Hand-over after my visit to the flying-school group.

They need an open-frame FPV quadcopter with its own digital video unit. Pupils fly by the live picture and take the recording home. They break craft often, so they plan on 10,000 a year, at a factory cost of no more than 220 euros without battery.

What they ask:
- Ready to fly under 250 g, to stay in the lightest legal class.
- Fits its case pocket with propellers on: 200 mm wide, 170 mm long, 85 mm high.
- Flies on the packs they own: four-cell lithium, 14.8 V, 450 mAh, 62 x 28 x 16 mm, XT30 plug. The plug takes 30 A peaks, so about 440 W.
- At least three minutes of lesson flying, and thrust of at least twice the weight.
- With the middle of the craft held, 100 N on the end of any arm must leave no permanent bend.
- Camera angle set between flights, from level to at least 30 degrees up.
- Propellers changed on the field by hand, without tools. Their stock of screwed propellers (two M2 screws 5 mm apart, round a 1.5 mm shaft) must also fit.
- Spare motors with four M2 screws on a 9 mm circle must fit. So must other video units with M2 holes on a 25.5 mm square.
- Antennas are knocked in most crashes. They must survive that, and be exchanged without soldering.
- Recording on microSD; USB-C for files and updates.
- Dry days up to 35 °C, in grass and dust.

The maker is a small metal and plastics works with an electronics line. It cannot work carbon laminate, and its moulds do not reliably fill walls under 0.7 mm.

The designer's answer:

**What the pack, the pocket and a crash demand**

1. *Thrust.* At the 250 g limit the craft weighs 2.45 N. Twice that, over four rotors, is 1.23 N each.
2. *Current.* Using 80% of the pack in three minutes allows 0.36 Ah / 0.05 h = 7.2 A on average. At the plug's 30 A peak, each motor may draw just under 7.5 A.
3. *Crash.* The 100 N on an arm's end is far above any flight load, so it sizes the frame.

**Where the rotors and the weight go**

4. *Rotors.* The motors stand 114 mm apart across the craft and 89 mm along it, with 61 mm propellers. That sweeps 175 x 150 mm. A square layout of the same diagonal has 102 mm sides. Its front discs would lie closer to the camera and further into its view. Propellers of 76 mm would also fit the pocket, but would pass 4.5 mm from the camera's screw heads; these pass at 12 mm.
5. *Stack.* From the top: video transmitter, frame plate, control board, guard, battery, shoe. A pack on top would cover the transmitter's lid, which sheds heat and gives access to the socket. The price is that the craft lands on its strapped pack. A pierced cell can burn, so a 2 mm moulded shoe under it takes the knocks, for about 5 g; whether it stops a sharp stone is to be tested. The strap runs through two slots in the shoe, which so stays on the craft when the pack is changed. The pack sits 7 mm behind centre to balance the camera.

**A plate that bends late**

6. Plate and arms are one piece of 3 mm aluminium 7075-T6. Carbon laminate would save about 16 g, but the works cannot cut it. Bolted arms could be replaced singly, but add joints, screws and labour. The arm narrows to about 7.5 mm. For a load on the pad's outer edge, the weakest section lies further in, 8.75 mm wide and 42.9 mm from that edge: 500 MPa x 8.75 x 3² / 6 / 42.9 = 153 N.

**Motors and propellers that come off by hand**

7. *Torque.* A bought 14 x 4 mm stator kit, wound for 4,600 rpm/V, gives 60 / (2π x 4,600) = 0.0021 N m per ampere. That is 0.012 N m at its rated 6 A and 0.02 N m at 10 A peak. The controller holds the four together to 7.3 A each at 42,000 rpm, so full throttle is for bursts only.
8. *Rotor.* We turn the base, bell cap, flux ring and shaft ourselves, because a standard shaft has no groove to snap a propeller into. The 2 mm shaft runs in two 2 x 5 x 2.5 mm shielded bearings, 10.2 mm between centres. An E-clip under the lower one carries the thrust.
9. *Propeller.* Screws need a tool, so the hub has a slit collet that snaps into the shaft's groove. Two 1.5 mm dogs take the torque: 0.02 N m / (2 x 2.5 mm) = 4 N each. The bell cap also has two M2 threads for screwed propellers. Pull-off is estimated at 15 N, or 8.5 N on a warm motor, against 3.2 N of peak thrust; this is to be tested. Blades are at least 0.7 mm thick ahead of their tapered tails, because thinner ones do not fill. The tails run out to 0.2 mm; if a trial moulding leaves them short, they must be thickened. The 0.7 mm wall costs some efficiency at the tips.

**Getting heat and picture out**

10. *Transmitter.* A plastic case would trap the heat. Ours is aluminium with a finned floor, and the plate has a 17 x 24 mm opening below it. The 3 W processor sits on a 10 x 10 mm pad squeezed to 0.7 mm: 3 x 0.0007 / (3 x 0.0001) = 7 K across the pad. Milling the case from solid would take too long for the cost aim, so it is die cast, and only ports, vents, threads and a shallow recess in the front wall are cut.
11. *Camera.* The lens is bonded into a cast front shell. Cast shoulders cannot set the focus finely enough, so the sensor board is aligned on its live picture and fixed by a 0.3 mm bead of epoxy.
12. *Tilt.* Two clear polycarbonate cheeks hold the camera. The lower screws are the pivot; the upper ones clamp in curved slots, whose ends stop it at 0 and 35 degrees. A camera of about 16 g, centred 10 mm from the pivot, needs 0.16 N m in a 100 g shock. Screw friction is estimated at 0.3 N m; whether it lasts as the cheeks creep is to be tested.
13. *Antennas.* The two stand 90 degrees apart and lean back 45 degrees. Upright on the plate, the same antennas would bring the craft to 98 mm, over the pocket's 85 mm. A soft TPU mount grips nylon stems and gives way in a crash. Its standoffs have 7 mm feet: with the mount straight on the plate, the cups would pass only about 3 mm above the rear propellers, and a bent mount might touch.

**Leads and electronics**

14. The control board floats on four grommets. It carries four motor bridges, gyro, receiver, fuses and a 9 V supply for the video unit.
15. Motor wires drop through the pads and run under the arms beneath tape. Six wires feed the transmitter, in a sleeve that its cover pinches. A micro-coax cable runs from the camera, and one coax climbs each antenna stem.

**Making**

- *Routed:* frame plate, with no press tool to pay for.
- *Turned:* motor base and bell cap (7075, then milled), flux ring (free-cutting steel), shaft (stainless 420, hardened and ground), standoffs.
- *Die cast in A380:* transmitter housing and cover, camera shells. They need draft, and notch flanks of 3 degrees where the die halves shut.
- *Moulded:* propellers and battery shoe (PA6), antenna mount (TPU), board guard (PA6-GF30), and cheeks, cable cover, link button, antenna cups and caps (PC).
- *Stamped:* shield cans, plug covers. *Sawn:* antenna stems. *Die cut:* battery pads.
- *Etched:* antenna radiators. *Etched and reflowed:* the four circuit boards.
- *Bought:* stators, magnets, bearings, lens, image sensor, temperature sensor, connectors, thermal pads, screws, strap, battery.

**Assembly and service**

1. Build the motors, the camera and the two antennas as units.
2. Screw motors, standoffs and cheeks to the plate.
3. Place the open transmitter above and the control board below. Solder the motor wires, add the guard, and draw the stack together with four M2 screws.
4. Fit camera and antenna mount. Pass each antenna through its sleeve, plug first.
5. Plug in the leads, add link button and power board, and close the cover.
6. Strap on the battery with its shoe, and fit the propellers. The plug goes in last, so no motor starts under a hand.

**Check against the brief**

- *Under 250 g:* met. Counted piece by piece, the estimate is about 211 g. To be confirmed on the scales. The EU's lightest class, C0, also caps level speed at 19 m/s, a limit that the controller still needs.
- *Pocket 200 x 170 x 85 mm:* met, at 175 x 150 x about 80 mm.
- *Pack, 30 A, 440 W:* met, but with little to spare; four motors at 7.3 A draw 29.2 A, which leaves 0.8 A for the electronics. The video unit takes 3.3 x 2.1 / 14.8 = 0.47 A of that, before converter losses. The pack has no protection of its own, so the controller cuts the throttle back when the current is too high or the pack's voltage too low.
- *Three minutes:* to be tested; the estimate is four to six.
- *Twice the weight:* to be tested. At a cautious 1.4 N a rotor, well under the 3.2 N peak that the propeller's snap is sized for, 5.6 / 2.07 = 2.7 at 211 g.
- *100 N on an arm:* met by the sum, and to be tested. On the pad's outer edge the arm yields at 153 N with typical sheet. With sheet at its guaranteed minimum of about 470 MPa, a 2.5 mm plate would yield at about 100 N, with no margin; at 3 mm it is 100 x (3 / 2.5)² = 144 N, for 6 g more. Beyond that the metal stays bent.
- *Camera 0 to 30 degrees:* met at the top, with 35; not shown at level. There the camera clears the plate's nose by less than 0.2 mm, and play in the pivot holes can take 0.1 mm of it, casting tolerance the rest. The nose must be cut back further, or the pivot raised.
- *Propellers by hand, and screwed ones:* the fit is met, with two M2 threads 5 mm apart round a 1.5 mm shaft end; the snap's hold is to be tested. Screws may enter the bell cap by 2.6 mm at most, or they jam on the bearing below.
- *9 mm and 25.5 mm patterns:* met. The motor screws, M2 x 6, go 3 mm deep; a spare motor with shallower threads takes M2 x 5, so that no tip reaches its winding.
- *Antennas:* survival is to be tested. Exchange needs no solder, but the transmitter's cover, power board and plug cover must come off. The cups pass about 10 mm above the rear propellers; a mount bent further than that can still touch. If knocks bend it so far, it must be stiffer or its feet higher.
- *microSD and USB-C:* met, by a card slot in the transmitter's rear wall and a socket in its left.
- *35 °C, dust:* to be tested, above all the transmitter standing without propeller wash. In still air the processor's 3 W and the radio's 2 W would heat its 40 cm² case by up to 5 / (10 x 0.004) = 125 K, enough to burn a hand and ruin the chips. A temperature sensor on the video board therefore throttles both while the motors stand, and switches them off at 55 °C; the motors stay locked until the picture is back. On a 35 °C day the case and boards, about 15 J/K, get there after 15 x 20 / 5 = 60 s at full power, so the pack is plugged in just before take-off. In flight the sensor only warns, as the pupil needs the picture. Moving air then takes away about five times as much heat, which leaves 125 / 5 = 25 K: the case lands at about 60 °C, and must cool before it is held. As that is over 55 °C, the picture goes off on landing and the next flight has to wait: cooling to 45 °C, which leaves 30 s at full power for the take-off, takes about 15 / (10 x 0.004) x ln(25 / 10) = 344 s in still air. Neither the wait nor the hot case is settled: the school must be asked, or the case needs more fins or a fan. The motors' only seals are the bearing shields. Grit can enter their 0.2 mm air gaps and the transmitter's vents; if a run in dust stops either, the openings need mesh.
- *220 euros:* not costed; parts, labour and tooling at 10,000 a year must be added up before release. The one-piece plate, the cast cases and the bought stator kit serve it.

**Bent arms, burnt hands, torn packs**

The 3 mm plate and the shoe answer the first and last on paper only; the temperature sensor does not stop the case from landing hot. The tests and changes named above come before the release.

design.py (build123d, millimetres) builds the pieces and their assembly, and ends with product, the parts list, where each made piece names the folder of its shop programs. Its other words: bodies: what moves as one, the first standing still; joins: how the copies of a body hold; joints: a tree, each at 0 in the pose drawn; holds_by: the pair that keeps a setting, or hand, or load; stops: copies that meet at the end of a range; followers: pushed along until they touch; cables: drawn only; order: each copy with the way it comes from, and how far; show: about six seconds of the product at work; in_place: wound, tied or threaded where it sits; yearly: how many are made in a year; spec: the ratings, loads, sizes and flows of such a product; drives: what moves each axis; tools: tool points with their payload; balances: it walks, flies, swims or balances. Part 1 of 3:

FILE: design.py
"""Open-frame FPV quadcopter with a digital video unit. The nose points to -y, the craft's left side to +x."""

from functools import cache
from math import atan, atan2, cos, degrees, pi, radians, sin, sqrt, tan

from build123d import *


UP = (Align.CENTER, Align.CENTER, Align.MIN)
DOWN = (Align.CENTER, Align.CENTER, Align.MAX)
CUT = Mode.SUBTRACT
SIDES = (1, -1)
CORNERS = [(1, -1), (-1, -1), (-1, 1), (1, 1)]  # front left, front right, rear right, rear left

# Screws
M2, M2_CORE, M2_CLEAR, M2_SINK = 2, 1.6, 2.2, 4.5
M16, M16_CORE, M16_CLEAR = 1.6, 1.25, 1.8
STACK_PITCH = 25.5  # the usual square of video units and control boards
STACK = [(sx * STACK_PITCH / 2, sy * STACK_PITCH / 2) for sx, sy in CORNERS]

# Frame plate; its upper face is z = 0 of the craft
MOTOR_X, MOTOR_Y = 57, 44.5
PLATE_T, PLATE_BEVEL, PAD_D, PAD_BLEND = 3, 0.25, 20, 12
ARM_INNER = [(15.2, 15.9), (34, 28.6), (54, 36.6)]  # three points of the arm's edge toward the waist
ARM_OUTER = [(14, 30.5), (32, 36.3), (50, 45.2)]
WAIST = [(15.2, 8.5), (13, 5)]
NOSE_X, NOSE_Y, NOSE_HOLLOW, NOSE_R, NOTCH_R = 16.3, -51.3, 2, 3, 2
TAIL_X, TAIL_Y, TAIL_R = 14.8, 40.2, 4.5
WINDOW_D, WINDOW_YS = 14, (-30.5, 28)
AIR_WINDOW, AIR_WINDOW_R = (17, 24), 4  # under the transmitter's fins
SHAFT_HOLE_D = 4.8
WIRE_HOLE, WIRE_DROP, WIRE_BEND = 4, 6.2, 3.5  # the motor wires go down through the pad
FOOT_TURN = {-1: 145, 1: 195}  # the way that the wires leave a left motor's foot, front and rear

# Motor, a 1404 outrunner; heights from the plate
MOTOR_PCD = 9  # four M2 screws, the usual pattern of this size
FOOT_D, FOOT_H, SCALLOP_R, SCALLOP_AT = 13.6, 2, 5.7, 10.4
BOSS_D, BOSS_H = 12.2, 3
SEAT_D, TUBE_D, TUBE_BORE, TUBE_TOP = 7.6, 6.6, 4.2, 12.7
BEARING_BORE, BEARING_D, BEARING_W, RACE_D, BALL_D = 2, 5, 2.5, 3.4, 0.8  # MR52ZZ
STATOR_D, STATOR_H, STATOR_Z, TEETH, TOOTH_W = 14, 4, 5.7, 9, 1.5
YOKE_D, SHOE_D, SLOT_GAP, COIL_OVER = 8.6, 12.8, 1.2, 1.2
POLES, MAGNET_W, MAGNET_H, AIR_GAP = 12, 3.1, 5, 0.2
BELL_D, BELL_Z, SEAM_Z, RIM_Z, CROWN_Z = 18.3, 4, 13.2, 14.3, 15.6
RIM_R, RIM_BORE, CROWN_D = 0.8, 15.4, 8.6
RING_BORE, SKIRT_BORE, SKIRT_Z, RIB_H = 16.5, 15.1, 10.2, 0.6  # the ring's wall of 0.9 carries the magnets' flux at under 1.7 T
RIB_GAP = MAGNET_W + 0.1
PROP_PCD, DOG_HOLE_D = 5, M2_CORE  # T-mount: two M2 at 5 mm round a 1.5 shaft; the propeller's dogs enter two plain holes between them
VENT_IN, VENT_OUT, VENT_R = 4.5, 7.5, 0.8
WIDE_VENT, SMALL_VENT = (36, 22), (6, 19)  # half angles of the windows, at the rim and further in
WASHER_D, WASHER_T, CLIP_D, CLIP_T, GROOVE_D, GROOVE_W = 3.2, 0.3, 4, 0.4, 1.5, 0.5  # DIN 6799 1.5
SHAFT_D, SHAFT_END, SHAFT_TOP, SHAFT_PLAY = 2, -1.7, 21.3, 0.005  # a sliding fit in the bearings
COLLAR_D, COLLAR_H, COLLAR_SINK, END_FLOAT = 2.4, 0.5, 2.5, 0.1  # the collar stops the shaft in the bell, and so sets the end float
PROP_SEAT_D, CATCH_Z, CATCH_R, CATCH_DEPTH = 1.5, 16.6, 0.5, 0.3  # the propeller snaps into a round groove
BELL_FLOOR, CLIP_Z = TUBE_TOP + WASHER_T, -END_FLOAT - WASHER_T - CLIP_T
PRESS, SHAFT_PRESS, BEARING_PRESS, GLUE = 0.04, 0.01, 0.01, 0.04  # interference and bond gap, on the diameter
BEARING_SEAT = BEARING_D - BEARING_PRESS

# Propeller
PROP_D, HUB_D, HUB_TOP, HUB_EDGE = 61, 9.2, 22.6, 0.5
HUB_WALL, HUB_BORE, DOG_D, DOG_L = 1.1, 1.48, 1.5, 1.8
COLLET_D, COLLET_SLIT, COLLET_Z, SLIT_L = 3, 0.8, 15.9, 4  # two sprung jaws, short enough to hold the thrust when the nylon is damp and warm
BARB, BARB_LAND, BARB_BACK = 0.24, 0.22, 0.1  # the barb's back is as steep as the groove's rim, and still lets a hand pull the propeller off
BLADES, PROP_PITCH, CAMBER, BLADE_STEEPEST = 3, 41, 0.05, 36
NOSE_L, TRAILING_EDGE = 0.45, 0.2
BLADE_LEAST = 0.7  # just over the least wall that the mould fills; the section runs out only in its tail, which is longest where the blade is fastest
# radius, chord, thickness, length of the tail, sweep, height of the chord's middle
BLADE = [(3.7, 4.2, 1.3, 0.4, 0, 18.7), (8, 6.6, 1.05, 0.4, 0.3, 18.7), (13, 8.6, 0.85, 0.4, 0.5, 18.6), (19, 8.6, 0.8, 0.5, 0.3, 18.3),
         (25, 7, 0.75, 1.2, -0.3, 18), (28.5, 5.2, 0.7, 1.2, -0.7, 17.9), (30.3, 3.2, 0.7, 1, -1, 17.9)]

# Transmitter; heights from its underside
TX_W, TX_H, TX_R, TX_LIFT, TX_SEAM = 33.5, 13, 3.8, 0.5, 10.7
TX_WALL, TX_DRAFT, CORE_DRAFT, CAST_R = 1.05, 1, 2, 0.5
NOTCH_DRAFT = 3  # the die's halves shut on each other along the notches' flanks
FIN_TOP, FIN_KNEE, FIN_SLOPE, FIN_R = 3.8, 1.7, 50, 5
FIN_PITCH, FIN_GAP, FIN_GAPS, SIDE_GAP_YS = 2.36, 1.35, 10, (10.6, 12.96)
LEDGE_Z, TUB_W, TUB_R, TUB_Z, POST_Z, POST_IN = 4.8, 24.6, 5, 2.6, 9, 10.6
HEAT_BOSS, HEAT_BOSS_H = 10.4, 0.2
RESTS, REST_D, REST_H = [(x, s * 13.9) for x in (-6.5, 8.4) for s in SIDES], 2.2, 0.2  # keep the video board's tracks off the metal
USB_Y, USB_W, USB_H, USB_L, USB_BOSS_W, USB_BOSS_Z = -0.6, 8.94, 3.2, 7.3, 11.6, 0.4  # USB-C receptacle
USB_MOUTH = (8.34, 2.56)  # USB-C
USB_TABS, USB_RELIEF_W, USB_RELIEF_H = (1.2, 11.3, 0.3), 12.8, 0.6  # the shell's solder tabs, and their room in the ledge
USB_Z, USB_PORT = LEDGE_Z - USB_H / 2, (USB_W + 0.3, USB_H + 0.3)
VENT_W, VENT_Z, VENT_L, VENT_DEPTH, VENT_PITCH = 1, 7.7, 3.8, 1.6, 1.77
LEFT_VENTS = [(k - 7) * VENT_PITCH for k in range(15)]
FRONT_VENTS = [-11.1 + k * VENT_PITCH for k in range(4)] + [10.4 + k * VENT_PITCH for k in range(2)]
REAR_VENTS = [s * (7.1 + k * VENT_PITCH) for s in SIDES for k in range(4)]
PANEL_X, PANEL_W, PANEL_Z, PANEL_DEPTH = -8.5, 8, 5, 0.3
SOCKET_X, SOCKET_Y, SOCKET_W, SOCKET_L, SOCKET_H = 2, -12.3, 8, 4.25, 2.9  # JST SH, six pins
NOTCH_W, NOTCH_Z = 11.4, 7.6
GOLD_PITCH, GOLD_PAD, GOLD_Y = 1.85, (1.1, 1.2, 0.1), -15.45
GOLD_XS = [SOCKET_X + (k - 2.5) * GOLD_PITCH for k in range(6)]
COVER_Z = TX_SEAM + 0.1  # the rims stay apart, so that the bosses clamp the power board
COVER_BAND, COVER_BEVEL, COVER_T, COVER_BOSS_D = 0.7, 1.55, 1.2, 4.9
LABEL_W, LABEL_YS, LABEL_DEPTH, LABEL_RING = 29, (-9.3, 14.6), 0.15, 2.8
WINDOWS = [(-12.3 + 4.1 * k, -1.3) for k in range(3)]
WINDOW_SIZE = (3, 4.2)
CAMERA_LEAD_Y, HARNESS_Y, BUTTON_Y, BUTTON_Z, BUTTON_D = -2, -7.6, 5.5, 7.6, 1.8  # in the right wall
LEAD_NOTCH, HARNESS_NOTCH, COAX_NOTCH, CARD_NOTCH = (2.2, 5.3), (6, 8.1), (7.4, 5.6), (11.5, 9.9)  # width, sill
BOARD_T, BOARD_W, BOARD_SLIDE, TONGUE_Y = 0.8, 30.6, 1.2, -16.4
VIDEO_TOP, POWER_TOP = LEDGE_Z + BOARD_T, POST_Z + BOARD_T
PLUG_SCREWS = [(0, 9.4, 0), (-8, CAMERA_LEAD_Y, 90)]  # x, y and turn of the plug covers
PLUG_COVER, PLUG_COVER_T, PLUG_REACH = (8, 7.5), 0.3, 3.8
CAMERA_PLUG, CAMERA_SOCKET_H, PLUG_H = (8, 2.8), 0.8, 1.3  # micro-coax plug, and its mated height
COAX_X, COAX_D, UFL_D, UFL_BASE, UFL_H, UFL_LEAD, UFL_MATED = 2.6, 1.13, 2, (3.1, 3, 0.35), 1.25, 1.7, 2.4  # Hirose U.FL
PROCESSOR_AT, PROCESSOR_W, PROCESSOR_H = (1, -2.4), 11, 1.3
RADIO_AT, RADIO_W, RADIO_H = (-6.6, 7.4), 5, 0.9  # beside the processor, on a boss of the finned floor
CONVERTER_AT, CONVERTER = (4.9, -3), (1.6, 2.9, 1)
THERMISTOR_AT, THERMISTOR = (-6.5, -13.9), (1, 0.5, 0.5)  # over one of the housing's rests, where it feels the case
CAN, CAN_H, CAN_T, CAN_BEND = (11, 10), 1.65, 0.3, 0.3
CORE_SUPPLY_AT, REGULATOR_AT, LINK_AT, CARD_AT = (7.5, 0), (7.5, -3), (3.2, -12.6), (0, 8.8)
CARD_HOLDER, CARD_RELIEF, LINK_PLUG, SWITCH = (11.9, 11.4, 1.4), 0.4, (8, 3), (2.4, 4.6, 2.2)
PLUNGER_D, PLUNGER_IN, STROKE = 1.2, 0.6, 0.3
BUTTON_FLANGE, BUTTON_L, BUTTON_PLAY = 0.6, 1.1, 0.25  # flush with the wall; the play keeps the switch open at every tolerance
PAD, SENSOR_PAD, LARGE_PAD, PAD_SQUEEZE = (7, 5, 0.5), (7, 5, 1), (10, 10, 1), 0.3  # thermal pads
RADIO_PAD, CONVERTER_PAD = (5, 5, 1), (2.4, 3, 0.5)
HARNESS_SLEEVE, HARNESS_WALL, JAW = (2, 5.7, 1.3), 0.3, (1.1, 5.4, 9.15)  # the cover's jaw pinches the sleeved wires

# Camera; z along the lens from the side screws, y up
CAM_PITCH, CAM_TILT, CAM_RANGE = 16, 17, 35
PIVOT_Y, PIVOT_Z = -41.7, 3.2
CAM_W, CAM_H, CAM_L, CAM_BACK, CAM_SEAM, CAM_TIP = 20, 23.3, 25.55, -4.6, 0.2, 18
# place, half width, height of the side, shoulder x and y, crown, radius of the corner
CAM_REAR = [(CAM_BACK, 9.94, 6.9, 7.3, 9.5, 9.7, 30), (CAM_SEAM, 10, 7, 7.3, 9.65, 10.1, 30)]
CAM_BODY = [CAM_REAR[1], (4.5, 9.96, 7, 7, 9.7, 10.65, 30), (9, 9.92, 6.8, 6.8, 9.75, 11.25, 20),
            (11, 9.9, 6.3, 6.5, 9.7, 11.55, 13), (13, 9.88, 6.17, 6.4, 9.73, CAM_H / 2, CAM_H / 2)]
CAM_HOOD = [CAM_BODY[-1], (CAM_TIP, 9.8, 5, 6, 9.22, 11, 11)]
CAM_FACE, CAM_RIM, PETAL_X, PETAL_RAMP, RECESS_R, RECESS_W = 15.6, 16.6, 4.6, 1.6, 9.7, 17.6
EAR_X, EAR_Y, EAR_TOP, EAR_RAMP, EAR_H, EAR_BACK, EAR_END = 3.6, 5.3, 2.1, 1.3, 9.7, -1.8, 5
FACET_ZS, FACET_X, FACET_Y = (3.6, 8, 10.8), 8.1, 9.7  # the faceted shoulder ahead of each side screw
MARK_Z, MARK_D, MARK_DEPTH = 2.5, 3.4, 0.3  # round recess in the crown, with an arrow in relief that shows which way is up
HEEL = 2.4  # lets the camera tilt clear of the plate
LENS_D, BARREL_D, GLASS_RISE = 15.2, 12, 1.7
ROOM, CHAMBER_D, CHAMBER_TOP, LENS_SEAT_Z, CAM_WALL = (17.6, 16.4), 18, 11.8, 13, 1.1
SENSOR_Z, SENSOR_BOARD, SENSOR = 2.4, (16.4, 15.2), (11, 9.4, 1)
BOND_GAP, BEAD_W = 0.3, 0.6  # the sensor board floats on a bead of epoxy, which takes up 0.2 either way when it is focused
CASE_SCREW_X, CASE_BOSS_D, CASE_BOSS_TOP = 8.1, 3.4, 4.6
CAM_LEAD_Y, CAM_HEAT_Y, LID, LID_SCREW_Y = 2.2, -3.2, (12.4, 14), (6, -3.2)
CAM_LEAD_D, SIDE_THREAD = 1.6, 3.7
BUSH_D, BUSH_L, BUSH_SQUEEZE, BUSH_FLANGE, FLANGE_SQUEEZE = 2.6, 3.4, 0.3, (10, 4.6, 0.75), 0.15  # moulded on the camera's cable
CHEEK_T, CHEEK_BAND, WAVE_WASHER_T = 2, 5, 0.5
CHEEK_FOOT_D, CHEEK_FOOT_H, PILOT_D, PILOT_DEPTH = 4.4, 8.6, 1.7, 7.5
CHEEK_FEET = [((CHEEK_FOOT_D - CHEEK_T) / 2, -5.8), (0, 12)]  # a screw ahead of the pivot, set out to clear the camera, and one behind it
CHEEK_X = (CAM_W + CHEEK_T) / 2

# Antenna mount and antennas; lengths along an antenna count from where the two axes meet
POST_X, POST_Y, POST_D, POST_H = 10, 35.2, 6, 14.2
MOUNT_DEPTH, MOUNT_FRONT, MOUNT_FLAT, MOUNT_SILL, MOUNT_LINTEL = 6.5, -0.6, 0.9, 1.5, 11.1
MOUNT_WALL, MOUNT_DRAFT, MOUNT_R = 1.5, 0.6, 0.7
APEX_Z, SPREAD, LEAN = 5.5, 45, 45
SLEEVE_D, SLEEVE_FROM, SLEEVE_TO, SLEEVE_BORE, SLEEVE_BLEND = 5.8, 6, 22, 16.6, 0.8
GRIP, SLEEVE_BAND_TO, POST_BAND, BORE_PLAY, MOUTH = 0.2, 14, 2, 0.05, 0.3  # only a short band of each bore grips, so that a hand pulls it apart
STANDOFF_D, STANDOFF_H, STANDOFF_THREAD = 3.5, 10, 4.2  # knurled outside
STANDOFF_FOOT = 7  # lifts the mount, so that the antennas pass well above the rear propellers
STEM_D, STEM_BORE, STEM_FROM, STEM_L = 3.3, 1.5, 7.4, 39
CUP_AT, NECK_D, NECK_H, CUP_H, CUP_D = 41.2, 5.6, 1.8, 6.2, 12.2
CAP_D, CAP_TIP_D, CAP_H, CAP_DOME, CAP_EDGE, CAP_WALL, LIP_H = 13.7, 12.9, 12.1, 0.4, 1, 1.2, 1.2
FLUTE_W, FLUTE_DEPTH, FLUTE_FROM, CAP_TURNS = 1.6, 0.45, 2.8, (0, -15)
RADIATOR_D, RADIATOR_AT = 11, CUP_AT + CUP_H + LIP_H  # on the cup's rim, clear of the stem's end

# Flight electronics and battery under the plate
CONTROL, CONTROL_T, CONTROL_R, TONGUE_W = (31, 57), 1.2, 2, 15
GROMMET_D, GROMMET_NECK, SPACER_D, SPACER_H, STACK_WASHER_T = 5.6, 4, 3, 6, 0.3
PHASE_X, PHASE_YS, PHASE_WIRE_D = 14, (17.8, 21.7, 25.6), 1.1
SUPPLY_X, SUPPLY_Y, SUPPLY_WIRE_D, SUPPLY_BEND = 2.5, 30.5, 2.3, 7  # the socket's pins; the battery's leads are 18 AWG
SERVICE_X, KEY_X, KEY_YS = CONTROL[0] / 2 + 0.5, -13, (-5.4, -0.2)  # mouth of the USB-C socket; boot and bind keys
AERIAL_AT, AERIAL_D, AERIAL_L, AERIAL_FLAT, AERIAL_DROOP = (-13, 4), 0.9, 31, 4, 30  # a quarter wave at 2.4 GHz, led out to the right
HARNESS_X, HARNESS_PITCH, HARNESS_D = -14, 0.85, 0.7
HARNESS_PLUG, HARNESS_PLUG_AT = (5.5, 8.8, 1.9), (-13.35, -4.6)  # JST SHL, six pins at 1 mm
CAPACITOR_Y, CAPACITOR_D, CAPACITOR_L, LEG_PITCH, LEG_D, LEG_L = -28.8, 6.3, 11, 2.5, 0.5, 3
GUARD_W, GUARD_YS, GUARD_T, GUARD_BOSS_D, GUARD_BOSS_H, GUARD_NOSE_W = 23, (-27, 27), 1.3, 6.4, 1.8, 9
XT30_Y, XT30_W, XT30_H, XT30_L, XT30_LUGS = SUPPLY_Y + 3.1, 10.2, 5.2, 10, 10  # XT30PW, soldered through the board by two pins and two lugs
BATTERY, BATTERY_Y, BATTERY_R, BATTERY_PAD = (28, 62, 16), 7, 2.5, (30, 9, 1.5)
BATTERY_PAD_Y = 12.4  # the pads cover the stack screws; they stick in the middle only, and their ends fold back for the driver
STRAP_W, STRAP_T = 15, 0.8
BATTERY_SHOE = (34, BATTERY[1], 2)
TAPE_AT, TAPE_TURN, TAPE = (33, 32.4), 25, (14, 7, 0.2)
CONTROL_Z = -PLATE_T - (SPACER_H + CONTROL_T) / 2
GUARD_Z = -PLATE_T - SPACER_H - STACK_WASHER_T - GUARD_BOSS_H - GUARD_T
BATTERY_Z = GUARD_Z - BATTERY_PAD[2] - BATTERY[2]
SHOE_Z = BATTERY_Z - BATTERY_SHOE[2]
DECK = STRAP_T - SHOE_Z  # the plate's upper face above the floor


def at_z(z):
    return Plane.XY.offset(z)


def polar(r, angle):
    return r * cos(radians(angle)), r * sin(radians(angle))


def nearest(shapes, point):
    return shapes.sort_by_distance(point)[0]


def section(points):
    """The half section of a round piece, from (radius, z) points."""
    with BuildSketch(Plane.XZ) as half:
        Polygon(*points, align=None)
    return half.sketch


def ring(bore, outside, height):
    with BuildPart() as part:
        Cylinder(outside / 2, height, align=UP)
        Cylinder(bore / 2, height, align=UP, mode=CUT)
    return part.part


def block(width, length, height):
    with BuildPart() as part:
        Box(width, length, height, align=UP)
    return part.part


# ---------------------------------------------------------------- frame

def wire_angle(sx, sy):
    """Where a motor's wires leave its foot: between two lobes, toward the arm."""
    return FOOT_TURN[sy] if sx > 0 else 180 - FOOT_TURN[sy]


def around_motor(sx, sy, r, turn=0):
    x, y = polar(r, wire_angle(sx, sy) + turn)
    return sx * MOTOR_X + x, sy * MOTOR_Y + y


def wire_drop(sx, sy):
    """Where the wires pass the plate; x points along the arm's underside."""
    x, y = around_motor(sx, sy, WIRE_DROP)
    return Pos(x, y, 0) * Rot(0, 0, degrees(atan2(sy * TAPE_AT[1] - y, sx * TAPE_AT[0] - x)))


WIRE_HOLES = [wire_drop(sx, sy) * Pos(WIRE_HOLE / 2 - 0.7, 0, 0) for sx, sy in CORNERS]
MOTOR_SCREWS = [around_motor(sx, sy, MOTOR_PCD / 2, 45 + 90 * k) for sx, sy in CORNERS for k in range(4)]
STANDOFFS = [(s * POST_X, POST_Y) for s in SIDES]
CHEEK_SCREWS = [(s * (CHEEK_X + x), PIVOT_Y + y) for s in SIDES for x, y in CHEEK_FEET]


@cache
def plate_outline():
    front = lambda points: [(x, -y) for x, y in points]
    nose, notch, tail = (NOSE_X, NOSE_Y), front(ARM_OUTER)[0], (TAIL_X, TAIL_Y)
    tail_notch = (TAIL_X, ARM_OUTER[0][1])
    with BuildSketch() as outline:
        with BuildLine():
            RadiusArc((0, NOSE_Y + NOSE_HOLLOW), nose, (NOSE_X**2 + NOSE_HOLLOW**2) / (2 * NOSE_HOLLOW))
            Line(nose, notch)
            ThreePointArc(*front(ARM_OUTER))
            Line(front(ARM_OUTER)[-1], front(ARM_INNER)[-1])
            ThreePointArc(*front(ARM_INNER))
            Polyline(front(ARM_INNER)[0], *front(WAIST), *WAIST[::-1], ARM_INNER[0])
            ThreePointArc(*ARM_INNER)
            Line(ARM_INNER[-1], ARM_OUTER[-1])
            ThreePointArc(*ARM_OUTER[:0:-1], tail_notch)
            Polyline(tail_notch, tail, (0, TAIL_Y), (0, NOSE_Y + NOSE_HOLLOW))
        make_face()
        with Locations((MOTOR_X, MOTOR_Y), (MOTOR_X, -MOTOR_Y)):
            Circle(PAD_D / 2)
        for sy in SIDES:
            for x, y in (ARM_INNER[-1], ARM_OUTER[-1]):
                fillet(nearest(outline.vertices(), (x, sy * y)), PAD_BLEND)
            for x, y in (*WAIST, ARM_INNER[0]):
                fillet(nearest(outline.vertices(), (x, sy * y)), NOSE_R)
        for corner, radius in ((nose, NOSE_R), (notch, NOTCH_R), (tail_notch, NOTCH_R), (tail, TAIL_R)):
            fillet(nearest(outline.vertices(), corner), radius)
        mirror(about=Plane.YZ)
    return outline.sketch


@cache
def make_frame_plate():
    with BuildPart() as plate:
        extrude(plate_outline(), amount=PLATE_T, dir=(0, 0, -1))
        with Locations(*[(0, y) for y in WINDOW_YS]):
            Hole(WINDOW_D / 2)
        chamfer(plate.edges().group_by(Axis.Z)[-1], PLATE_BEVEL)
        with BuildSketch():
            RectangleRounded(*AIR_WINDOW, AIR_WINDOW_R)
            with Locations(*WIRE_HOLES):
                RectangleRounded(WIRE_HOLE, WIRE_HOLE, 0.8)
        extrude(amount=-PLATE_T, mode=CUT)
        with GridLocations(2 * MOTOR_X, 2 * MOTOR_Y, 2, 2):
            Hole(SHAFT_HOLE_D / 2)
        with Locations(*MOTOR_SCREWS, *STACK, *STANDOFFS, *CHEEK_SCREWS):
            Hole(M2_CLEAR / 2)
    return plate.part


def make_standoff():
    r, foot, top = STANDOFF_D / 2, POST_D / 2, STANDOFF_FOOT + STANDOFF_H
    with BuildPart() as post:
        revolve(section([(M2 / 2, 0), (foot, 0), (foot, STANDOFF_FOOT), (r, STANDOFF_FOOT), (r, top - 0.4), (r - 0.4, top), (0, top),
                         (0, STANDOFF_THREAD + 1), (M2_CORE / 2, STANDOFF_THREAD + 1), (M2_CORE / 2, STANDOFF_THREAD), (M2 / 2, STANDOFF_THREAD)]), Axis.Z)
    return post.part


def pilot_hole():
    with BuildPart() as hole:
        revolve(section([(0, 0), (PILOT_D / 2, 0), (PILOT_D / 2, PILOT_DEPTH - 1.2), (0.4, PILOT_DEPTH), (0, PILOT_DEPTH)]), Axis.Z)
    return hole.part


def make_camera_cheek():
    """The left one. A closed plate carries the camera's pivot."""
    swing = lambda angle: (CAM_PITCH * sin(radians(angle)), PIVOT_Z + CAM_PITCH * cos(radians(angle)))
    (end_y, end_z), play, band = swing(CAM_RANGE), degrees((M2_CLEAR - M2) / 2 / CAM_PITCH), CHEEK_BAND / 2 - 0.2
    (out, front), (_, rear) = CHEEK_FEET
    with BuildPart() as cheek:
        with BuildSketch(Plane.YZ):
            with BuildLine(mode=Mode.PRIVATE) as path:
                ThreePointArc(swing(play), swing(CAM_RANGE / 2), swing(CAM_RANGE - play))
            SlotArc(path.line.edge(), CHEEK_BAND)
            Polygon((front, 0), (rear + band, 0), (rear + band, CHEEK_FOOT_H), (end_y + band, end_z), swing(CAM_RANGE / 2),
                    (-band, PIVOT_Z + CAM_PITCH), (front, CHEEK_FOOT_H), align=None)
            with Locations((0, PIVOT_Z)):
                Circle(M2_CLEAR / 2, mode=CUT)
            SlotArc(path.line.edge(), M2_CLEAR, mode=CUT)
        extrude(amount=CHEEK_T / 2, both=True)
        with BuildSketch():
            with Locations(*CHEEK_FEET):
                Circle(CHEEK_FOOT_D / 2)
            with Locations((out, front)):
                Rectangle(out + CHEEK_T / 2, CHEEK_FOOT_D, align=(Align.MAX, Align.CENTER))
        extrude(amount=CHEEK_FOOT_H)
        with Locations(*CHEEK_FEET):
            add(pilot_hole(), mode=CUT)
    return cheek.part


def make_right_camera_cheek():
    with BuildPart() as cheek:
        mirror(make_camera_cheek(), about=Plane.YZ)
    return cheek.part


def antenna_plane(side):
    """z runs along an antenna, from the point in the mount where the two axes meet."""
    way = Vector(side * sin(radians(SPREAD)), *polar(cos(radians(SPREAD)), 90 - LEAN))
    return Plane(origin=(0, 0, APEX_Z), x_dir=(0, *polar(1, 180 - LEAN)), z_dir=way)


def mount_pocket():
    """The window between the posts, through which the coax leads reach the stems."""
    slope = POST_H + MOUNT_FLAT - MOUNT_WALL * sqrt(2)
    back, lean = MOUNT_DEPTH - MOUNT_WALL, tan(radians(1))
    half = POST_X - POST_D / 2
    with BuildPart() as pocket:
        with BuildSketch(Plane.YZ):
            Polygon((-POST_D, MOUNT_SILL - POST_D * lean), (back, MOUNT_SILL + back * lean), (back, slope - back),
                    (slope - MOUNT_LINTEL, MOUNT_LINTEL), (-POST_D, MOUNT_LINTEL + POST_D * lean), align=None)
        extrude(amount=POST_X, both=True)
        with BuildSketch():
            Polygon((-half, -POST_D), (half, -POST_D), (half - 0.2, back + 1), (0.2 - half, back + 1), align=None)
        extrude(amount=POST_H, mode=Mode.INTERSECT)
    return pocket.part


def on_sleeve(edge, side):
    """Whether an edge is part of the line in which a sleeve meets the body."""
    x, y, z = antenna_plane(side).to_local_coords(edge @ 0.5)
    return abs(sqrt(x**2 + y**2) - SLEEVE_D / 2) < 0.11 and SLEEVE_FROM + 0.1 < z < SLEEVE_TO - 1


def sleeve_bore():
    """Along an antenna: a lead-in, a guide with play, and the band that grips the stem."""
    grip, guide, inner = (STEM_D - GRIP) / 2, (STEM_D + BORE_PLAY) / 2, SLEEVE_TO - SLEEVE_BORE
    return [(0, inner), (grip, inner), (grip, SLEEVE_BAND_TO), (guide, SLEEVE_BAND_TO + 0.5), (guide + 0.07, SLEEVE_TO - MOUTH), (guide + MOUTH, SLEEVE_TO)]


@cache
def mount_body():
    half = POST_X + POST_D / 2
    with BuildPart() as mount:
        with BuildSketch() as plan:
            Polygon((-half, 0), (-POST_X, 0), (-POST_X, MOUNT_FRONT), (POST_X, MOUNT_FRONT), (POST_X, 0), (half, 0),
                    (half, MOUNT_DEPTH), (-half, MOUNT_DEPTH), align=None)
            fillet(plan.vertices().group_by(Axis.Y)[-1], MOUNT_R)
            with GridLocations(2 * POST_X, 0, 2, 1):
                Circle(POST_D / 2)
        extrude(amount=POST_H, taper=MOUNT_DRAFT)
        with BuildSketch(Plane.YZ):
            Polygon((MOUNT_FLAT, POST_H), (MOUNT_DEPTH + 1, POST_H + MOUNT_FLAT - MOUNT_DEPTH - 1), (MOUNT_DEPTH + 1, POST_H), align=None)
        extrude(amount=half, both=True, mode=CUT)
        for side in SIDES:
            with Locations(antenna_plane(side).offset(SLEEVE_FROM)):
                Cone(SLEEVE_D / 2 + 0.1, SLEEVE_D / 2 - 0.05, SLEEVE_TO - SLEEVE_FROM, align=UP)
        roots = mount.edges().filter_by(lambda e: e.geom_type != GeomType.LINE and any(on_sleeve(e, side) for side in SIDES))
        fillet(roots, SLEEVE_BLEND)
        with GridLocations(2 * POST_X, 0, 2, 1):
            Cone(POST_D / 2 - 0.05, POST_D / 2 - 0.05 - POST_H * tan(radians(MOUNT_DRAFT)), POST_H, align=UP)
        add(mount_pocket(), mode=CUT)
        grip, guide, band = (STANDOFF_D - GRIP) / 2, (STANDOFF_D + BORE_PLAY) / 2, STANDOFF_H - 0.4 - POST_BAND
        post_bore = [(0, 0), (guide + MOUTH, 0), (guide + 0.07, MOUTH), (guide, band - 0.5), (grip, band), (grip, POST_H), (0, POST_H)]
        for side in SIDES:
            revolve(Pos(side * POST_X, 0) * section(post_bore), Axis((side * POST_X, 0, 0), (0, 0, 1)), mode=CUT)
    return mount.part


def make_antenna_mount():
    with BuildPart() as mount:
        add(mount_body())
        for along in map(antenna_plane, SIDES):
            revolve(along * section([*sleeve_bore(), (0, SLEEVE_TO)]), Axis(along.origin, along.z_dir), mode=CUT)
    return mount.part


# ---------------------------------------------------------------- motor and propeller

BASE_OUTSIDE = [(TUBE_D / 2 - 0.2, TUBE_TOP), (TUBE_D / 2, TUBE_TOP - 0.3), (TUBE_D / 2, STATOR_Z), (SEAT_D / 2, STATOR_Z),
                (SEAT_D / 2, BOSS_H), (BOSS_D / 2, BOSS_H), (BOSS_D / 2, FOOT_H), (FOOT_D / 2, FOOT_H), (FOOT_D / 2, 0)]
LEAD_IN = 0.2


def make_motor_base():
    seat, bore = BEARING_SEAT / 2, TUBE_BORE / 2
    inside = [(seat + LEAD_IN, 0), (seat, LEAD_IN), (seat, BEARING_W), (bore, BEARING_W), (bore, TUBE_TOP - BEARING_W),
              (seat, TUBE_TOP - BEARING_W), (seat, TUBE_TOP - LEAD_IN), (seat + LEAD_IN, TUBE_TOP)]
    with BuildPart() as base:
        revolve(section(BASE_OUTSIDE + inside), Axis.Z)
        with PolarLocations(SCALLOP_AT, 4):
            Cylinder(SCALLOP_R, BOSS_H, align=UP, mode=CUT)
        with PolarLocations(MOTOR_PCD / 2, 4, 45):
            Cylinder(M2 / 2, BOSS_H, align=UP, mode=CUT)
    return base.part


SPIGOT_D = RING_BORE + PRESS
BELL_TOP = [(CROWN_D / 2, CROWN_Z), (RIM_BORE / 2, RIM_Z), (BELL_D / 2, RIM_Z)]
PROP_SCREWS, DOGS = [(0, s * PROP_PCD / 2) for s in SIDES], [(s * PROP_PCD / 2, 0) for s in SIDES]


def bell_vents():
    """Three wide and three small windows between the spokes."""
    middle = (VENT_IN + VENT_OUT) / 2 + 0.3
    with BuildSketch() as vents:
        for k in range(3):
            for turn, half, corners in ((120 * k, WIDE_VENT[0], [(VENT_IN + 0.3, WIDE_VENT[1]), (VENT_IN + 0.3, -WIDE_VENT[1])]),
                                        (120 * k + 60, SMALL_VENT[0], [(middle, SMALL_VENT[1]), (VENT_IN - 0.4, 0), (middle, -SMALL_VENT[1])])):
                rim = [polar(VENT_OUT, turn + a) for a in (-half, 0, half)]
                with BuildLine():
                    ThreePointArc(*rim)
                    Polyline(rim[2], *[polar(r, turn + a) for r, a in corners], rim[0])
                make_face()
        fillet(vents.vertices(), VENT_R)
    return vents.sketch


def make_bell_cap():
    rib_z, bore = SKIRT_Z - RIB_H, SHAFT_D / 2
    under = [(BELL_D / 2, SEAM_Z), (SPIGOT_D / 2, SEAM_Z), (SPIGOT_D / 2, rib_z + 0.4), (SPIGOT_D / 2 - 0.2, rib_z), (SKIRT_BORE / 2, rib_z),
             (SKIRT_BORE / 2, BELL_FLOOR), (bore, BELL_FLOOR), (bore, CROWN_Z - COLLAR_H), (COLLAR_SINK / 2, CROWN_Z - COLLAR_H), (COLLAR_SINK / 2, CROWN_Z)]
    with BuildPart() as cap:
        revolve(section(BELL_TOP + under), Axis.Z)
        fillet(nearest(cap.edges().filter_by(GeomType.CIRCLE), (BELL_D, 0, RIM_Z)), RIM_R)
        extrude(bell_vents(), amount=CROWN_Z, dir=(0, 0, 1), mode=CUT)
        with BuildSketch(at_z(rib_z)):  # the ribs that are left space the magnets
            with PolarLocations(SKIRT_BORE / 2, POLES):
                Rectangle(2, RIB_GAP)
        extrude(amount=RIB_H, mode=CUT)
        with Locations(*PROP_SCREWS):
            Hole(M2 / 2)
        with Locations(*DOGS):
            Hole(DOG_HOLE_D / 2)
    return cap.part


def make_flux_ring():
    out, bore, edge = BELL_D / 2, RING_BORE / 2, 0.15
    with BuildPart() as tube:
        revolve(section([(bore, BELL_Z), (out, BELL_Z), (out, SEAM_Z - edge), (out - edge, SEAM_Z),
                         (bore + edge, SEAM_Z), (bore, SEAM_Z - 2 * edge)]), Axis.Z)
    return tube.part


def make_motor_shaft():
    r, fit, seat, groove, edge = (SHAFT_D - SHAFT_PLAY) / 2, (SHAFT_D + SHAFT_PRESS) / 2, PROP_SEAT_D / 2, GROOVE_D / 2, 0.2
    with BuildPart() as shaft:
        revolve(section([(0, SHAFT_END), (r - edge, SHAFT_END), (r, SHAFT_END + edge), (r, CLIP_Z), (groove, CLIP_Z), (groove, CLIP_Z + GROOVE_W),
                         (r, CLIP_Z + GROOVE_W), (r, BELL_FLOOR), (fit, BELL_FLOOR), (fit, CROWN_Z - COLLAR_H), (COLLAR_D / 2, CROWN_Z - COLLAR_H),
                         (COLLAR_D / 2, CROWN_Z), (seat, CROWN_Z), (seat, SHAFT_TOP - 2 * edge), (seat - edge, SHAFT_TOP), (0, SHAFT_TOP)]), Axis.Z)
        with Locations((0, 0, CATCH_Z)):
            Torus(seat - CATCH_DEPTH + CATCH_R, CATCH_R, mode=CUT)
    return shaft.part


def make_outer_ring():
    with BuildPart() as outer:
        add(ring(RACE_D + 0.05, BEARING_D, BEARING_W))
        with Locations((0, 0, BEARING_W / 2)):
            Torus(RACE_D / 2, BALL_D / 2 + 0.01, mode=CUT)
    return outer.part


def make_inner_ring():
    """With its row of balls, as one bead."""
    with BuildPart() as inner:
        add(ring(BEARING_BORE, RACE_D - 0.25, BEARING_W))
        with Locations((0, 0, BEARING_W / 2)):
            Torus(RACE_D / 2, BALL_D / 2)
    return inner.part


def make_stator():
    with BuildPart() as stator:
        with BuildSketch():
            Circle(STATOR_D / 2)
            Circle(SHOE_D / 2, mode=CUT)
            with PolarLocations(STATOR_D / 2, TEETH, 180 / TEETH):
                Rectangle(2, SLOT_GAP, mode=CUT)
            Circle(YOKE_D / 2)
            with PolarLocations((YOKE_D + SHOE_D) / 4, TEETH):
                Rectangle((SHOE_D - YOKE_D) / 2 + 0.4, TOOTH_W)
            Circle((TUBE_D + GLUE) / 2, mode=CUT)
        extrude(amount=STATOR_H)
    return stator.part


def make_winding():
    inner, outer = YOKE_D / 2 + 0.05, SHOE_D / 2 - 0.35
    with BuildPart() as coil:
        for r in (inner, outer):
            with BuildSketch(Plane.YZ.offset(r)):
                with Locations((0, STATOR_H / 2)):
                    RectangleRounded(2 * r * tan(pi / TEETH) - 0.25, STATOR_H + 2 * COIL_OVER, 1)
        loft()
        with Locations((outer, 0, 0)):
            Box(outer, TOOTH_W, STATOR_H, align=UP, mode=CUT)
    with BuildPart() as winding:
        with PolarLocations(0, TEETH):
            add(coil.part)
        with Locations((0, 0, 0.2 - COIL_OVER)):  # the links from coil to coil
            add(ring(SEAT_D + 0.4, YOKE_D + 0.8, 0.6))
    return winding.part


def make_magnet():
    with BuildPart() as magnet:
        with BuildSketch():
            Circle((RING_BORE - GLUE) / 2)
            Circle(STATOR_D / 2 + AIR_GAP, mode=CUT)
            with Locations((RING_BORE / 2, 0)):
                Rectangle(RING_BORE / 2, MAGNET_W, mode=Mode.INTERSECT)
        extrude(amount=MAGNET_H)
    return magnet.part


def make_clip():
    with BuildPart() as clip:
        add(ring(GROOVE_D, CLIP_D, CLIP_T))
        with BuildSketch():
            Polygon((0, -0.64), (CLIP_D / 4, -0.64), (CLIP_D / 2, -1), (CLIP_D / 2, 1), (CLIP_D / 4, 0.64), (0, 0.64), align=None)
        extrude(amount=CLIP_T, mode=CUT)
    return clip.part


def blade_point(row, hand, s, rise=0):
    """The point (y, z) that lies the share s of the chord behind the leading edge, and so far off the camber line."""
    r, chord, *_, sweep, height = row
    angle = radians(min(degrees(atan(PROP_PITCH / (2 * pi * r))), BLADE_STEEPEST))
    along, lift = chord * (0.5 - s), 4 * CAMBER * chord * s * (1 - s)
    return hand * (sweep + along * cos(angle)), height + along * sin(angle) + lift + rise / cos(angle)


def aerofoil(row, hand):
    """A NACA four-digit section on the least wall, with an elliptical nose and a parabolic tail: from the trailing edge over the upper side, and back below."""
    chord, thick, tail = row[1:4]
    front, rear = [share * NOSE_L for share in (0.1, 0.4, 0.9, 1.7)], [chord - share * tail for share in (1.8, 1, 0.5, 0)]
    side = []
    for x in front + [front[-1] + share * (rear[0] - front[-1]) for share in (0.25, 0.5, 0.75)] + rear:
        s = x / chord
        naca = 2.969 * sqrt(s) - 1.26 * s - 3.516 * s**2 + 2.843 * s**3 - 1.036 * s**4
        wall = BLADE_LEAST * sqrt(1 - max(1 - x / NOSE_L, 0)**2) - (BLADE_LEAST - TRAILING_EDGE) * max(1 - (chord - x) / tail, 0)**2
        side.append((s, wall + (thick - BLADE_LEAST) * naca))
    return [blade_point(row, hand, s, t / 2) for s, t in [*side[::-1], (0, 0), *[(s, -t) for s, t in side]]]


def hub_room():
    """The hub is cored out from below, round a slit collet whose barbs catch in the shaft's groove, and two ribs that carry the dogs."""
    roof, root, wall, collet, bore = HUB_TOP - HUB_WALL, COLLET_Z + SLIT_L, HUB_D / 2 - HUB_WALL, COLLET_D / 2, HUB_BORE / 2
    with BuildPart() as room:
        revolve(section([(0, CROWN_Z), (wall + 0.05, CROWN_Z), (wall - 0.05, roof), (collet + 0.06, roof), (collet, COLLET_Z), (bore + 0.2, COLLET_Z),
                         (bore - BARB, CATCH_Z - 0.05), (bore - BARB, CATCH_Z + BARB_LAND), (bore, CATCH_Z + BARB_LAND + BARB_BACK),
                         (bore, roof), (0, roof)]), Axis.Z)
        with BuildSketch(at_z(CROWN_Z)):
            Rectangle(COLLET_D + 0.3, COLLET_SLIT + 0.05)
        extrude(amount=root - CROWN_Z, taper=0.5)
        with BuildSketch(at_z(CROWN_Z)):
            with GridLocations(PROP_PCD + 2, 0, 2, 1):
                SlotCenterToCenter(2, DOG_D)
        extrude(amount=roof - CROWN_Z, mode=CUT)
        with BuildSketch(at_z(root)):  # above the slit the ribs run into the collet
            with GridLocations(PROP_PCD - DOG_D, 0, 2, 1):
                Rectangle(DOG_D, DOG_D)
        extrude(amount=roof - root, mode=CUT)
    return room.part


def propeller(hand):
    """hand 1 lifts when it turns anticlockwise seen from above, -1 clockwise."""
    with BuildPart() as blade:
        for row in BLADE:
            points = aerofoil(row, hand)
            with BuildSketch(Plane.YZ.offset(row[0])):
                with BuildLine():
                    Spline(*points)
                    Line(points[-1], points[0])
                make_face()
        loft()
    with BuildPart() as prop:
        with Locations((0, 0, CROWN_Z)):
            Cone(HUB_D / 2 + 0.04, HUB_D / 2 - 0.04, HUB_TOP - CROWN_Z, align=UP)
        fillet(prop.edges().sort_by(Axis.Z)[-1], HUB_EDGE)
        with PolarLocations(0, BLADES):
            add(blade.part)
        add(hub_room(), mode=CUT)
        with Locations(*[(x, y, CROWN_Z) for x, y in DOGS]):
            Cylinder(DOG_D / 2, DOG_L, align=DOWN)
        chamfer(prop.edges().group_by(Axis.Z)[0], 0.3)
    return prop.part


def make_propeller_cw():
    return propeller(-1)


def make_propeller_ccw():
    return propeller(1)


# ---------------------------------------------------------------- transmitter

TX_IN = TX_W / 2 - TX_WALL
RADIO_BOSS_TOP = LEDGE_Z - RADIO_H - RADIO_PAD[2] + PAD_SQUEEZE
# Outer faces of the housing: x along the wall, y up, z outward
WALLS = {"front": Plane((0, -TX_W / 2, 0), (1, 0, 0), (0, -1, 0)), "left": Plane((TX_W / 2, 0, 0), (0, 1, 0), (1, 0, 0)),
         "rear": Plane((0, TX_W / 2, 0), (-1, 0, 0), (0, 1, 0)), "right": Plane((-TX_W / 2, 0, 0), (0, -1, 0), (-1, 0, 0))}
VENTS = {"front": FRONT_VENTS, "left": LEFT_VENTS, "rear": REAR_VENTS}
NOTCHES = [("front", SOCKET_X, NOTCH_W, NOTCH_Z), ("rear", 0, *COAX_NOTCH), ("rear", 0, *CARD_NOTCH),
           ("right", -CAMERA_LEAD_Y, *LEAD_NOTCH), ("right", -HARNESS_Y, *HARNESS_NOTCH)]

@cache
def housing_casting():
    lean, knee = tan(radians(CORE_DRAFT)), TX_W - 0.4
    with BuildPart() as case:
        with BuildSketch(at_z(TX_SEAM)):
            RectangleRounded(TX_W, TX_W, TX_R)
        extrude(amount=FIN_TOP - TX_SEAM, taper=TX_DRAFT)
        with BuildSketch(at_z(FIN_TOP)):
            RectangleRounded(knee, knee, FIN_R)
        extrude(amount=FIN_KNEE - FIN_TOP, taper=TX_DRAFT)
        extrude(case.faces().sort_by(Axis.Z)[0], amount=FIN_KNEE, taper=FIN_SLOPE)
        # Gaps between the fins: along the craft, and across at the sides
        gap = [(-FIN_GAP / 2, 0), (FIN_GAP / 2, 0), (FIN_GAP / 2 - FIN_TOP * lean, FIN_TOP), (FIN_TOP * lean - FIN_GAP / 2, FIN_TOP)]
        with BuildSketch(Plane.XZ):
            with GridLocations(FIN_PITCH, 0, FIN_GAPS, 1):
                Polygon(*gap, align=None)
        extrude(amount=TX_W / 2, both=True, mode=CUT)
        with BuildSketch():
            with Locations(*[(sx * TX_IN, sy * y) for sx, sy in CORNERS for y in SIDE_GAP_YS]):
                Rectangle(3, FIN_GAP)
            with GridLocations(STACK_PITCH + 2.5, 0, 2, 1):
                Rectangle(FIN_GAP + 1, 2 * SIDE_GAP_YS[0] - 3.4)
        extrude(amount=FIN_TOP, taper=CORE_DRAFT, mode=CUT)
        with BuildSketch(at_z(FIN_TOP)):
            RectangleRounded(2 * TX_IN, 2 * TX_IN, FIN_R - 0.5)
        extrude(amount=-REST_H, taper=CORE_DRAFT)
        with BuildSketch(at_z(FIN_TOP)):
            RectangleRounded(TUB_W + 2, TUB_W + 2, TUB_R + 1)
        extrude(amount=TUB_Z - 1 - FIN_TOP, taper=CORE_DRAFT)
        with BuildSketch(at_z(FIN_TOP)):
            with Locations((knee / 2 - (USB_L + 2.5) / 2 - 0.05, USB_Y)):
                Rectangle(USB_L + 2.5, USB_BOSS_W)
        extrude(amount=USB_BOSS_Z - FIN_TOP, taper=TX_DRAFT)
        with BuildSketch(at_z(FIN_TOP)):
            with Locations((TX_IN - 2, USB_Y)):
                Rectangle(4.4, USB_RELIEF_W + 1.6)
        extrude(amount=LEDGE_Z - USB_RELIEF_H - TX_WALL - FIN_TOP, taper=TX_DRAFT)
        with Locations(*STACK):
            Cone(M2, M2 + 0.1, FIN_TOP, align=UP)
        # The room for the boards, with a post in each corner
        with BuildSketch(at_z(TX_SEAM)):
            RectangleRounded(2 * TX_IN, 2 * TX_IN, TX_R - 1.2)
        extrude(amount=POST_Z - TX_SEAM, taper=TX_DRAFT, mode=CUT)
        with BuildSketch(at_z(POST_Z)) as room:
            Rectangle(2 * TX_IN - 0.06, 2 * POST_IN)
            Rectangle(2 * POST_IN, 2 * TX_IN - 0.06)
            fillet(room.vertices().sort_by_distance((0, 0))[:4], M2)
            fillet(room.vertices().sort_by_distance((0, 0))[-8:], 0.8)
        extrude(amount=LEDGE_Z - REST_H - POST_Z, taper=TX_DRAFT + 0.5, mode=CUT)
        with Locations(*[(x, y, LEDGE_Z) for x, y in RESTS]):
            Cone(REST_D / 2 + 0.05, REST_D / 2, REST_H, align=DOWN)
        with BuildSketch(at_z(LEDGE_Z)):
            RectangleRounded(TUB_W, TUB_W, TUB_R)
        extrude(amount=TUB_Z - LEDGE_Z, taper=CORE_DRAFT, mode=CUT)
        fillet(nearest(case.faces(), (0, 0, TUB_Z)).edges(), CAST_R)
        with BuildSketch(at_z(LEDGE_Z)):
            with Locations((TX_IN - 0.15 - (USB_L + 0.4) / 2, USB_Y)):
                RectangleRounded(USB_L + 0.4, USB_W + 0.7, 0.5)
        extrude(amount=-USB_H - 0.15, taper=CORE_DRAFT, mode=CUT)
        with BuildSketch(at_z(LEDGE_Z)):
            with Locations((TX_IN - 0.4 - USB_L / 2, USB_Y)):
                RectangleRounded(USB_L, USB_RELIEF_W, 0.5)
        extrude(amount=-USB_RELIEF_H, taper=CORE_DRAFT, mode=CUT)
        for z, grow in ((TUB_Z, 0.2), (RADIO_BOSS_TOP, 0.1)):
            with BuildSketch(at_z(z)):
                with Locations(RADIO_AT):
                    RectangleRounded(RADIO_W + 2 * grow, RADIO_W + 2 * grow, 1 + grow)
        loft()
        with BuildSketch(at_z(TUB_Z)):
            with Locations(PROCESSOR_AT):
                RectangleRounded(HEAT_BOSS, HEAT_BOSS, 1)
        extrude(amount=HEAT_BOSS_H, taper=10)
        with Locations(*[(x, y, TUB_Z) for x, y, _ in PLUG_SCREWS]):
            Cone(M16 + 0.3, M16 + 0.15, LEDGE_Z - TUB_Z, align=UP)
            Cone(FIN_PITCH * 0.85, FIN_PITCH * 0.85 + 0.1, TUB_Z, align=DOWN)
        for wall, x, width, sill in NOTCHES:
            flare = (TX_SEAM - sill) * tan(radians(NOTCH_DRAFT))
            with BuildSketch(WALLS[wall]):
                Polygon((x - width / 2, sill), (x + width / 2, sill), (x + width / 2 + flare, TX_SEAM), (x - width / 2 - flare, TX_SEAM), align=None)
            extrude(amount=-VENT_DEPTH, mode=CUT)
    return case.part


def make_transmitter_housing():
    with BuildPart() as case:
        add(housing_casting())
        for wall, places in VENTS.items():
            with BuildSketch(WALLS[wall]):
                with Locations(*[(x, VENT_Z) for x in places]):
                    SlotOverall(VENT_L, VENT_W, rotation=90)
            extrude(amount=-VENT_DEPTH, mode=CUT)
        with BuildSketch(WALLS["front"]):
            with Locations((PANEL_X, PANEL_Z)):
                RectangleRounded(PANEL_W, TX_H - PANEL_Z, VENT_W / 2, align=(Align.CENTER, Align.MIN))
        extrude(amount=-PANEL_DEPTH, mode=CUT)
        with BuildSketch(WALLS["left"]):
            with Locations((USB_Y, USB_Z)):
                SlotOverall(*USB_PORT)
        extrude(amount=-VENT_DEPTH, mode=CUT)
        with Locations(WALLS["right"]):
            with Locations((-BUTTON_Y, BUTTON_Z)):
                Hole(BUTTON_D / 2 + 0.1, VENT_DEPTH)
        with Locations(*STACK):
            Hole(M2 / 2)
        with Locations(*[(x, y) for x, y, _ in PLUG_SCREWS]):
            Hole(M16 / 2)
    return case.part


def cover_openings():
    with BuildSketch(at_z(TX_H)) as openings:
        with Locations(*WINDOWS):
            RectangleRounded(*WINDOW_SIZE, 0.4)
        with Locations((SOCKET_X, SOCKET_Y + SOCKET_L / 2 + 0.5)):
            Rectangle(SOCKET_W + 0.4, 2 * SOCKET_L, align=(Align.CENTER, Align.MAX))
        with Locations((SOCKET_X, SOCKET_Y - SOCKET_L / 2)):
            Rectangle(NOTCH_W + 0.3, SOCKET_L, align=(Align.CENTER, Align.MAX))
    return openings.sketch


@cache
def cover_casting():
    roof = TX_H - COVER_T
    with BuildPart() as cover:
        with BuildSketch(at_z(COVER_Z)):
            RectangleRounded(TX_W, TX_W, TX_R)
        extrude(amount=COVER_BAND, taper=TX_DRAFT)
        bevel_h = TX_H - COVER_Z - COVER_BAND
        extrude(cover.faces().sort_by(Axis.Z)[-1], amount=bevel_h, taper=degrees(atan(COVER_BEVEL / bevel_h)))
        chamfer(cover.edges().group_by(Axis.Z)[0], 0.15)
        with BuildSketch(at_z(COVER_Z)):
            RectangleRounded(2 * TX_IN, 2 * TX_IN, TX_R - 1)
        extrude(amount=roof - COVER_Z, taper=35, mode=CUT)
        with BuildSketch(at_z(COVER_Z + COVER_BAND)):
            with Locations((-TX_IN - 0.3, HARNESS_Y)):
                RectangleRounded(JAW[0] + 0.1, JAW[1], 0.4)
        extrude(amount=JAW[2] - COVER_Z - COVER_BAND, taper=TX_DRAFT)
        # The bosses locate the cover in the housing and clamp the power board
        with Locations((0, 0, roof)):
            with GridLocations(STACK_PITCH + 0.5, STACK_PITCH + 0.5, 2, 2):
                Cone(COVER_BOSS_D / 2 - 0.05, COVER_BOSS_D / 2 + 0.05, roof - POWER_TOP, align=DOWN)
        with BuildSketch(at_z(TX_H)):
            with Locations((0, sum(LABEL_YS) / 2)):
                RectangleRounded(LABEL_W, LABEL_YS[1] - LABEL_YS[0], 1)
            with Locations(*STACK):
                Circle(LABEL_RING, mode=CUT)
        extrude(amount=-LABEL_DEPTH, mode=CUT)
        extrude(cover_openings(), amount=TX_SEAM - TX_H, taper=1, mode=CUT)
        with Locations((0, TX_W / 2, TX_SEAM)):
            Box(CARD_NOTCH[0], 2 * VENT_DEPTH, CARD_RELIEF, align=UP, mode=CUT)
    return cover.part


def make_transmitter_cover():
    with BuildPart() as cover:
        add(cover_casting())
        with Locations(*[(x, y, TX_H) for x, y in STACK]):
            CounterSinkHole(M2_CLEAR / 2, M2_SINK / 2, counter_sink_angle=90)
    return cover.part


def make_video_board():
    """Its corners clear the posts, and it slides sideways to bring the USB-C socket into the wall."""
    arm = 2 * POST_IN - 0.8
    with BuildPart() as board:
        with BuildSketch() as outline:
            with Locations((BOARD_SLIDE / 2, 0)):
                Rectangle(BOARD_W - BOARD_SLIDE, arm)
                Rectangle(arm - BOARD_SLIDE, BOARD_W)
            fillet(outline.vertices(), 1)
            with Locations(*[(x, y) for x, y, _ in PLUG_SCREWS]):
                Circle(M16_CLEAR / 2, mode=CUT)
        extrude(amount=BOARD_T)
    return board.part


def make_power_board():
    with BuildPart() as board:
        with BuildSketch() as outline:
            RectangleRounded(BOARD_W, BOARD_W, TX_R - 1.3)
            with Locations((SOCKET_X, TONGUE_Y)):
                Rectangle(NOTCH_W - 0.1, 2, align=(Align.CENTER, Align.MIN))
            tongue = outline.vertices().filter_by(lambda v: v.Y < 0 and abs(v.X - SOCKET_X) < NOTCH_W / 2)
            fillet(tongue, 0.5)
            with Locations(*STACK):
                Circle(M2_CLEAR / 2, mode=CUT)
        extrude(amount=BOARD_T)
    return board.part


def make_shield_can():
    """A lid with four folded sides, open at the corners."""
    outer = CAN_BEND + CAN_T
    with BuildPart() as can:
        for plane, span, length in ((Plane.XZ, *CAN), (Plane.YZ, *CAN[::-1])):
            with BuildSketch(plane):
                RectangleRounded(span, 2 * CAN_H, outer)
                RectangleRounded(span - 2 * CAN_T, 2 * (CAN_H - CAN_T), CAN_BEND, mode=CUT)
                split(bisect_by=Plane.XZ, keep=Keep.BOTTOM)
            extrude(amount=length / 2 - outer - CAN_T, both=True)
    return can.part


def make_plug_cover():
    with BuildPart() as cover:
        with BuildSketch():
            with Locations((0, PLUG_COVER[1] / 2 - M2)):
                RectangleRounded(*PLUG_COVER, 1)
            Circle(M16_CLEAR / 2, mode=CUT)
        extrude(amount=PLUG_COVER_T)
    return cover.part


def make_thermal_pad(size=PAD):
    with BuildPart() as pad:
        with BuildSketch():
            RectangleRounded(*size[:2], 1)
        extrude(amount=size[2])
    return pad.part


def make_harness_sleeve():
    length, width, height = HARNESS_SLEEVE
    with BuildPart() as sleeve:
        with BuildSketch(Plane.YZ):
            SlotOverall(width, height)
            SlotOverall(width - 2 * HARNESS_WALL, height - 2 * HARNESS_WALL, mode=CUT)
        extrude(amount=-length)
    return sleeve.part


def make_link_button():
    """Also the light guide of the status lamp; its flange is trapped behind the wall."""
    r = BUTTON_D / 2
    with BuildPart() as button:
        revolve(section([(0, -BUTTON_FLANGE), (r + 0.4, -BUTTON_FLANGE), (r + 0.4, 0), (r, 0), (r - 0.03, BUTTON_L - 0.15), (r - 0.2, BUTTON_L), (0, BUTTON_L)]), Axis.Z)
    return button.part


def make_link_switch():
    """z = 0 lies on the board's underside; the plunger slides in the bore."""
    with BuildPart() as switch:
        Box(*SWITCH, align=DOWN)
        with Locations(Plane((-SWITCH[0] / 2, 0, BUTTON_Z - POST_Z), z_dir=(-1, 0, 0))):
            Hole(PLUNGER_D / 2 + 0.03, PLUNGER_IN + STROKE)
    return switch.part


def make_plunger():
    with BuildPart() as plunger:
        Cylinder(PLUNGER_D / 2, STROKE + PLUNGER_IN, align=DOWN)
    return plunger.part


def make_usb_socket():
    with BuildPart() as socket:
        with BuildSketch(Plane.YZ):
            SlotOverall(USB_W, USB_H)
        extrude(amount=-USB_L)
        with Locations(*[(x, 0, USB_H / 2) for x in (-2.8, -6.7)]):
            Box(*USB_TABS, align=DOWN)
        with BuildSketch(Plane.YZ):
            SlotOverall(*USB_MOUTH)
        extrude(amount=1.1 - USB_L, mode=CUT)
    return socket.part


def make_usb_tongue():
    with BuildPart() as tongue:
        with BuildSketch(Plane.YZ.offset(1.1 - USB_L)):
            SlotOverall(*(size + PRESS for size in USB_MOUTH))
        extrude(amount=1)
        with Locations((1.1 - USB_L, 0, 0)):
            Box(USB_L - 2, 6.7, 0.7, align=(Align.MIN, Align.CENTER, Align.CENTER))
    return tongue.part


def make_six_pin_socket():
    with BuildPart() as socket:
        Box(SOCKET_W, SOCKET_L, SOCKET_H, align=UP)
        with Locations((0, -0.6, 0.4)):
            Box(SOCKET_W - 0.8, SOCKET_L - 1.2, SOCKET_H - 0.8, align=UP, mode=CUT)
        with Locations((0, -0.1, SOCKET_H / 2)):
            with GridLocations(1, 0, 6, 1):
                Box(0.2, 2.2, 0.6)
    return socket.part


def make_card_holder():
    with BuildPart() as holder:
        Box(*CARD_HOLDER, align=UP)
        with Locations((0, 0.3, 0.3)):
            Box(11.2, CARD_HOLDER[1] - 0.6, 0.9, align=UP, mode=CUT)  # microSD
    return holder.part


def make_coax_socket():
    with BuildPart() as socket:
        Box(*UFL_BASE, align=UP)
        Cylinder(UFL_D / 2, UFL_H, align=UP)
    return socket.part


def make_coax_plug():
    """z = 0 lies on the board; the lead leaves along y."""
    with BuildPart() as plug:
        with Locations((0, 0, UFL_MATED)):
            Cylinder(UFL_D / 2 + 0.2, UFL_MATED - UFL_BASE[2] - 0.15, align=DOWN)
        with Locations((0, 1.5, UFL_LEAD)):
            Box(1.6, 3, 2 * (UFL_MATED - UFL_LEAD))
        Cylinder((UFL_D - PRESS) / 2, UFL_H, align=UP, mode=CUT)
    return plug.part
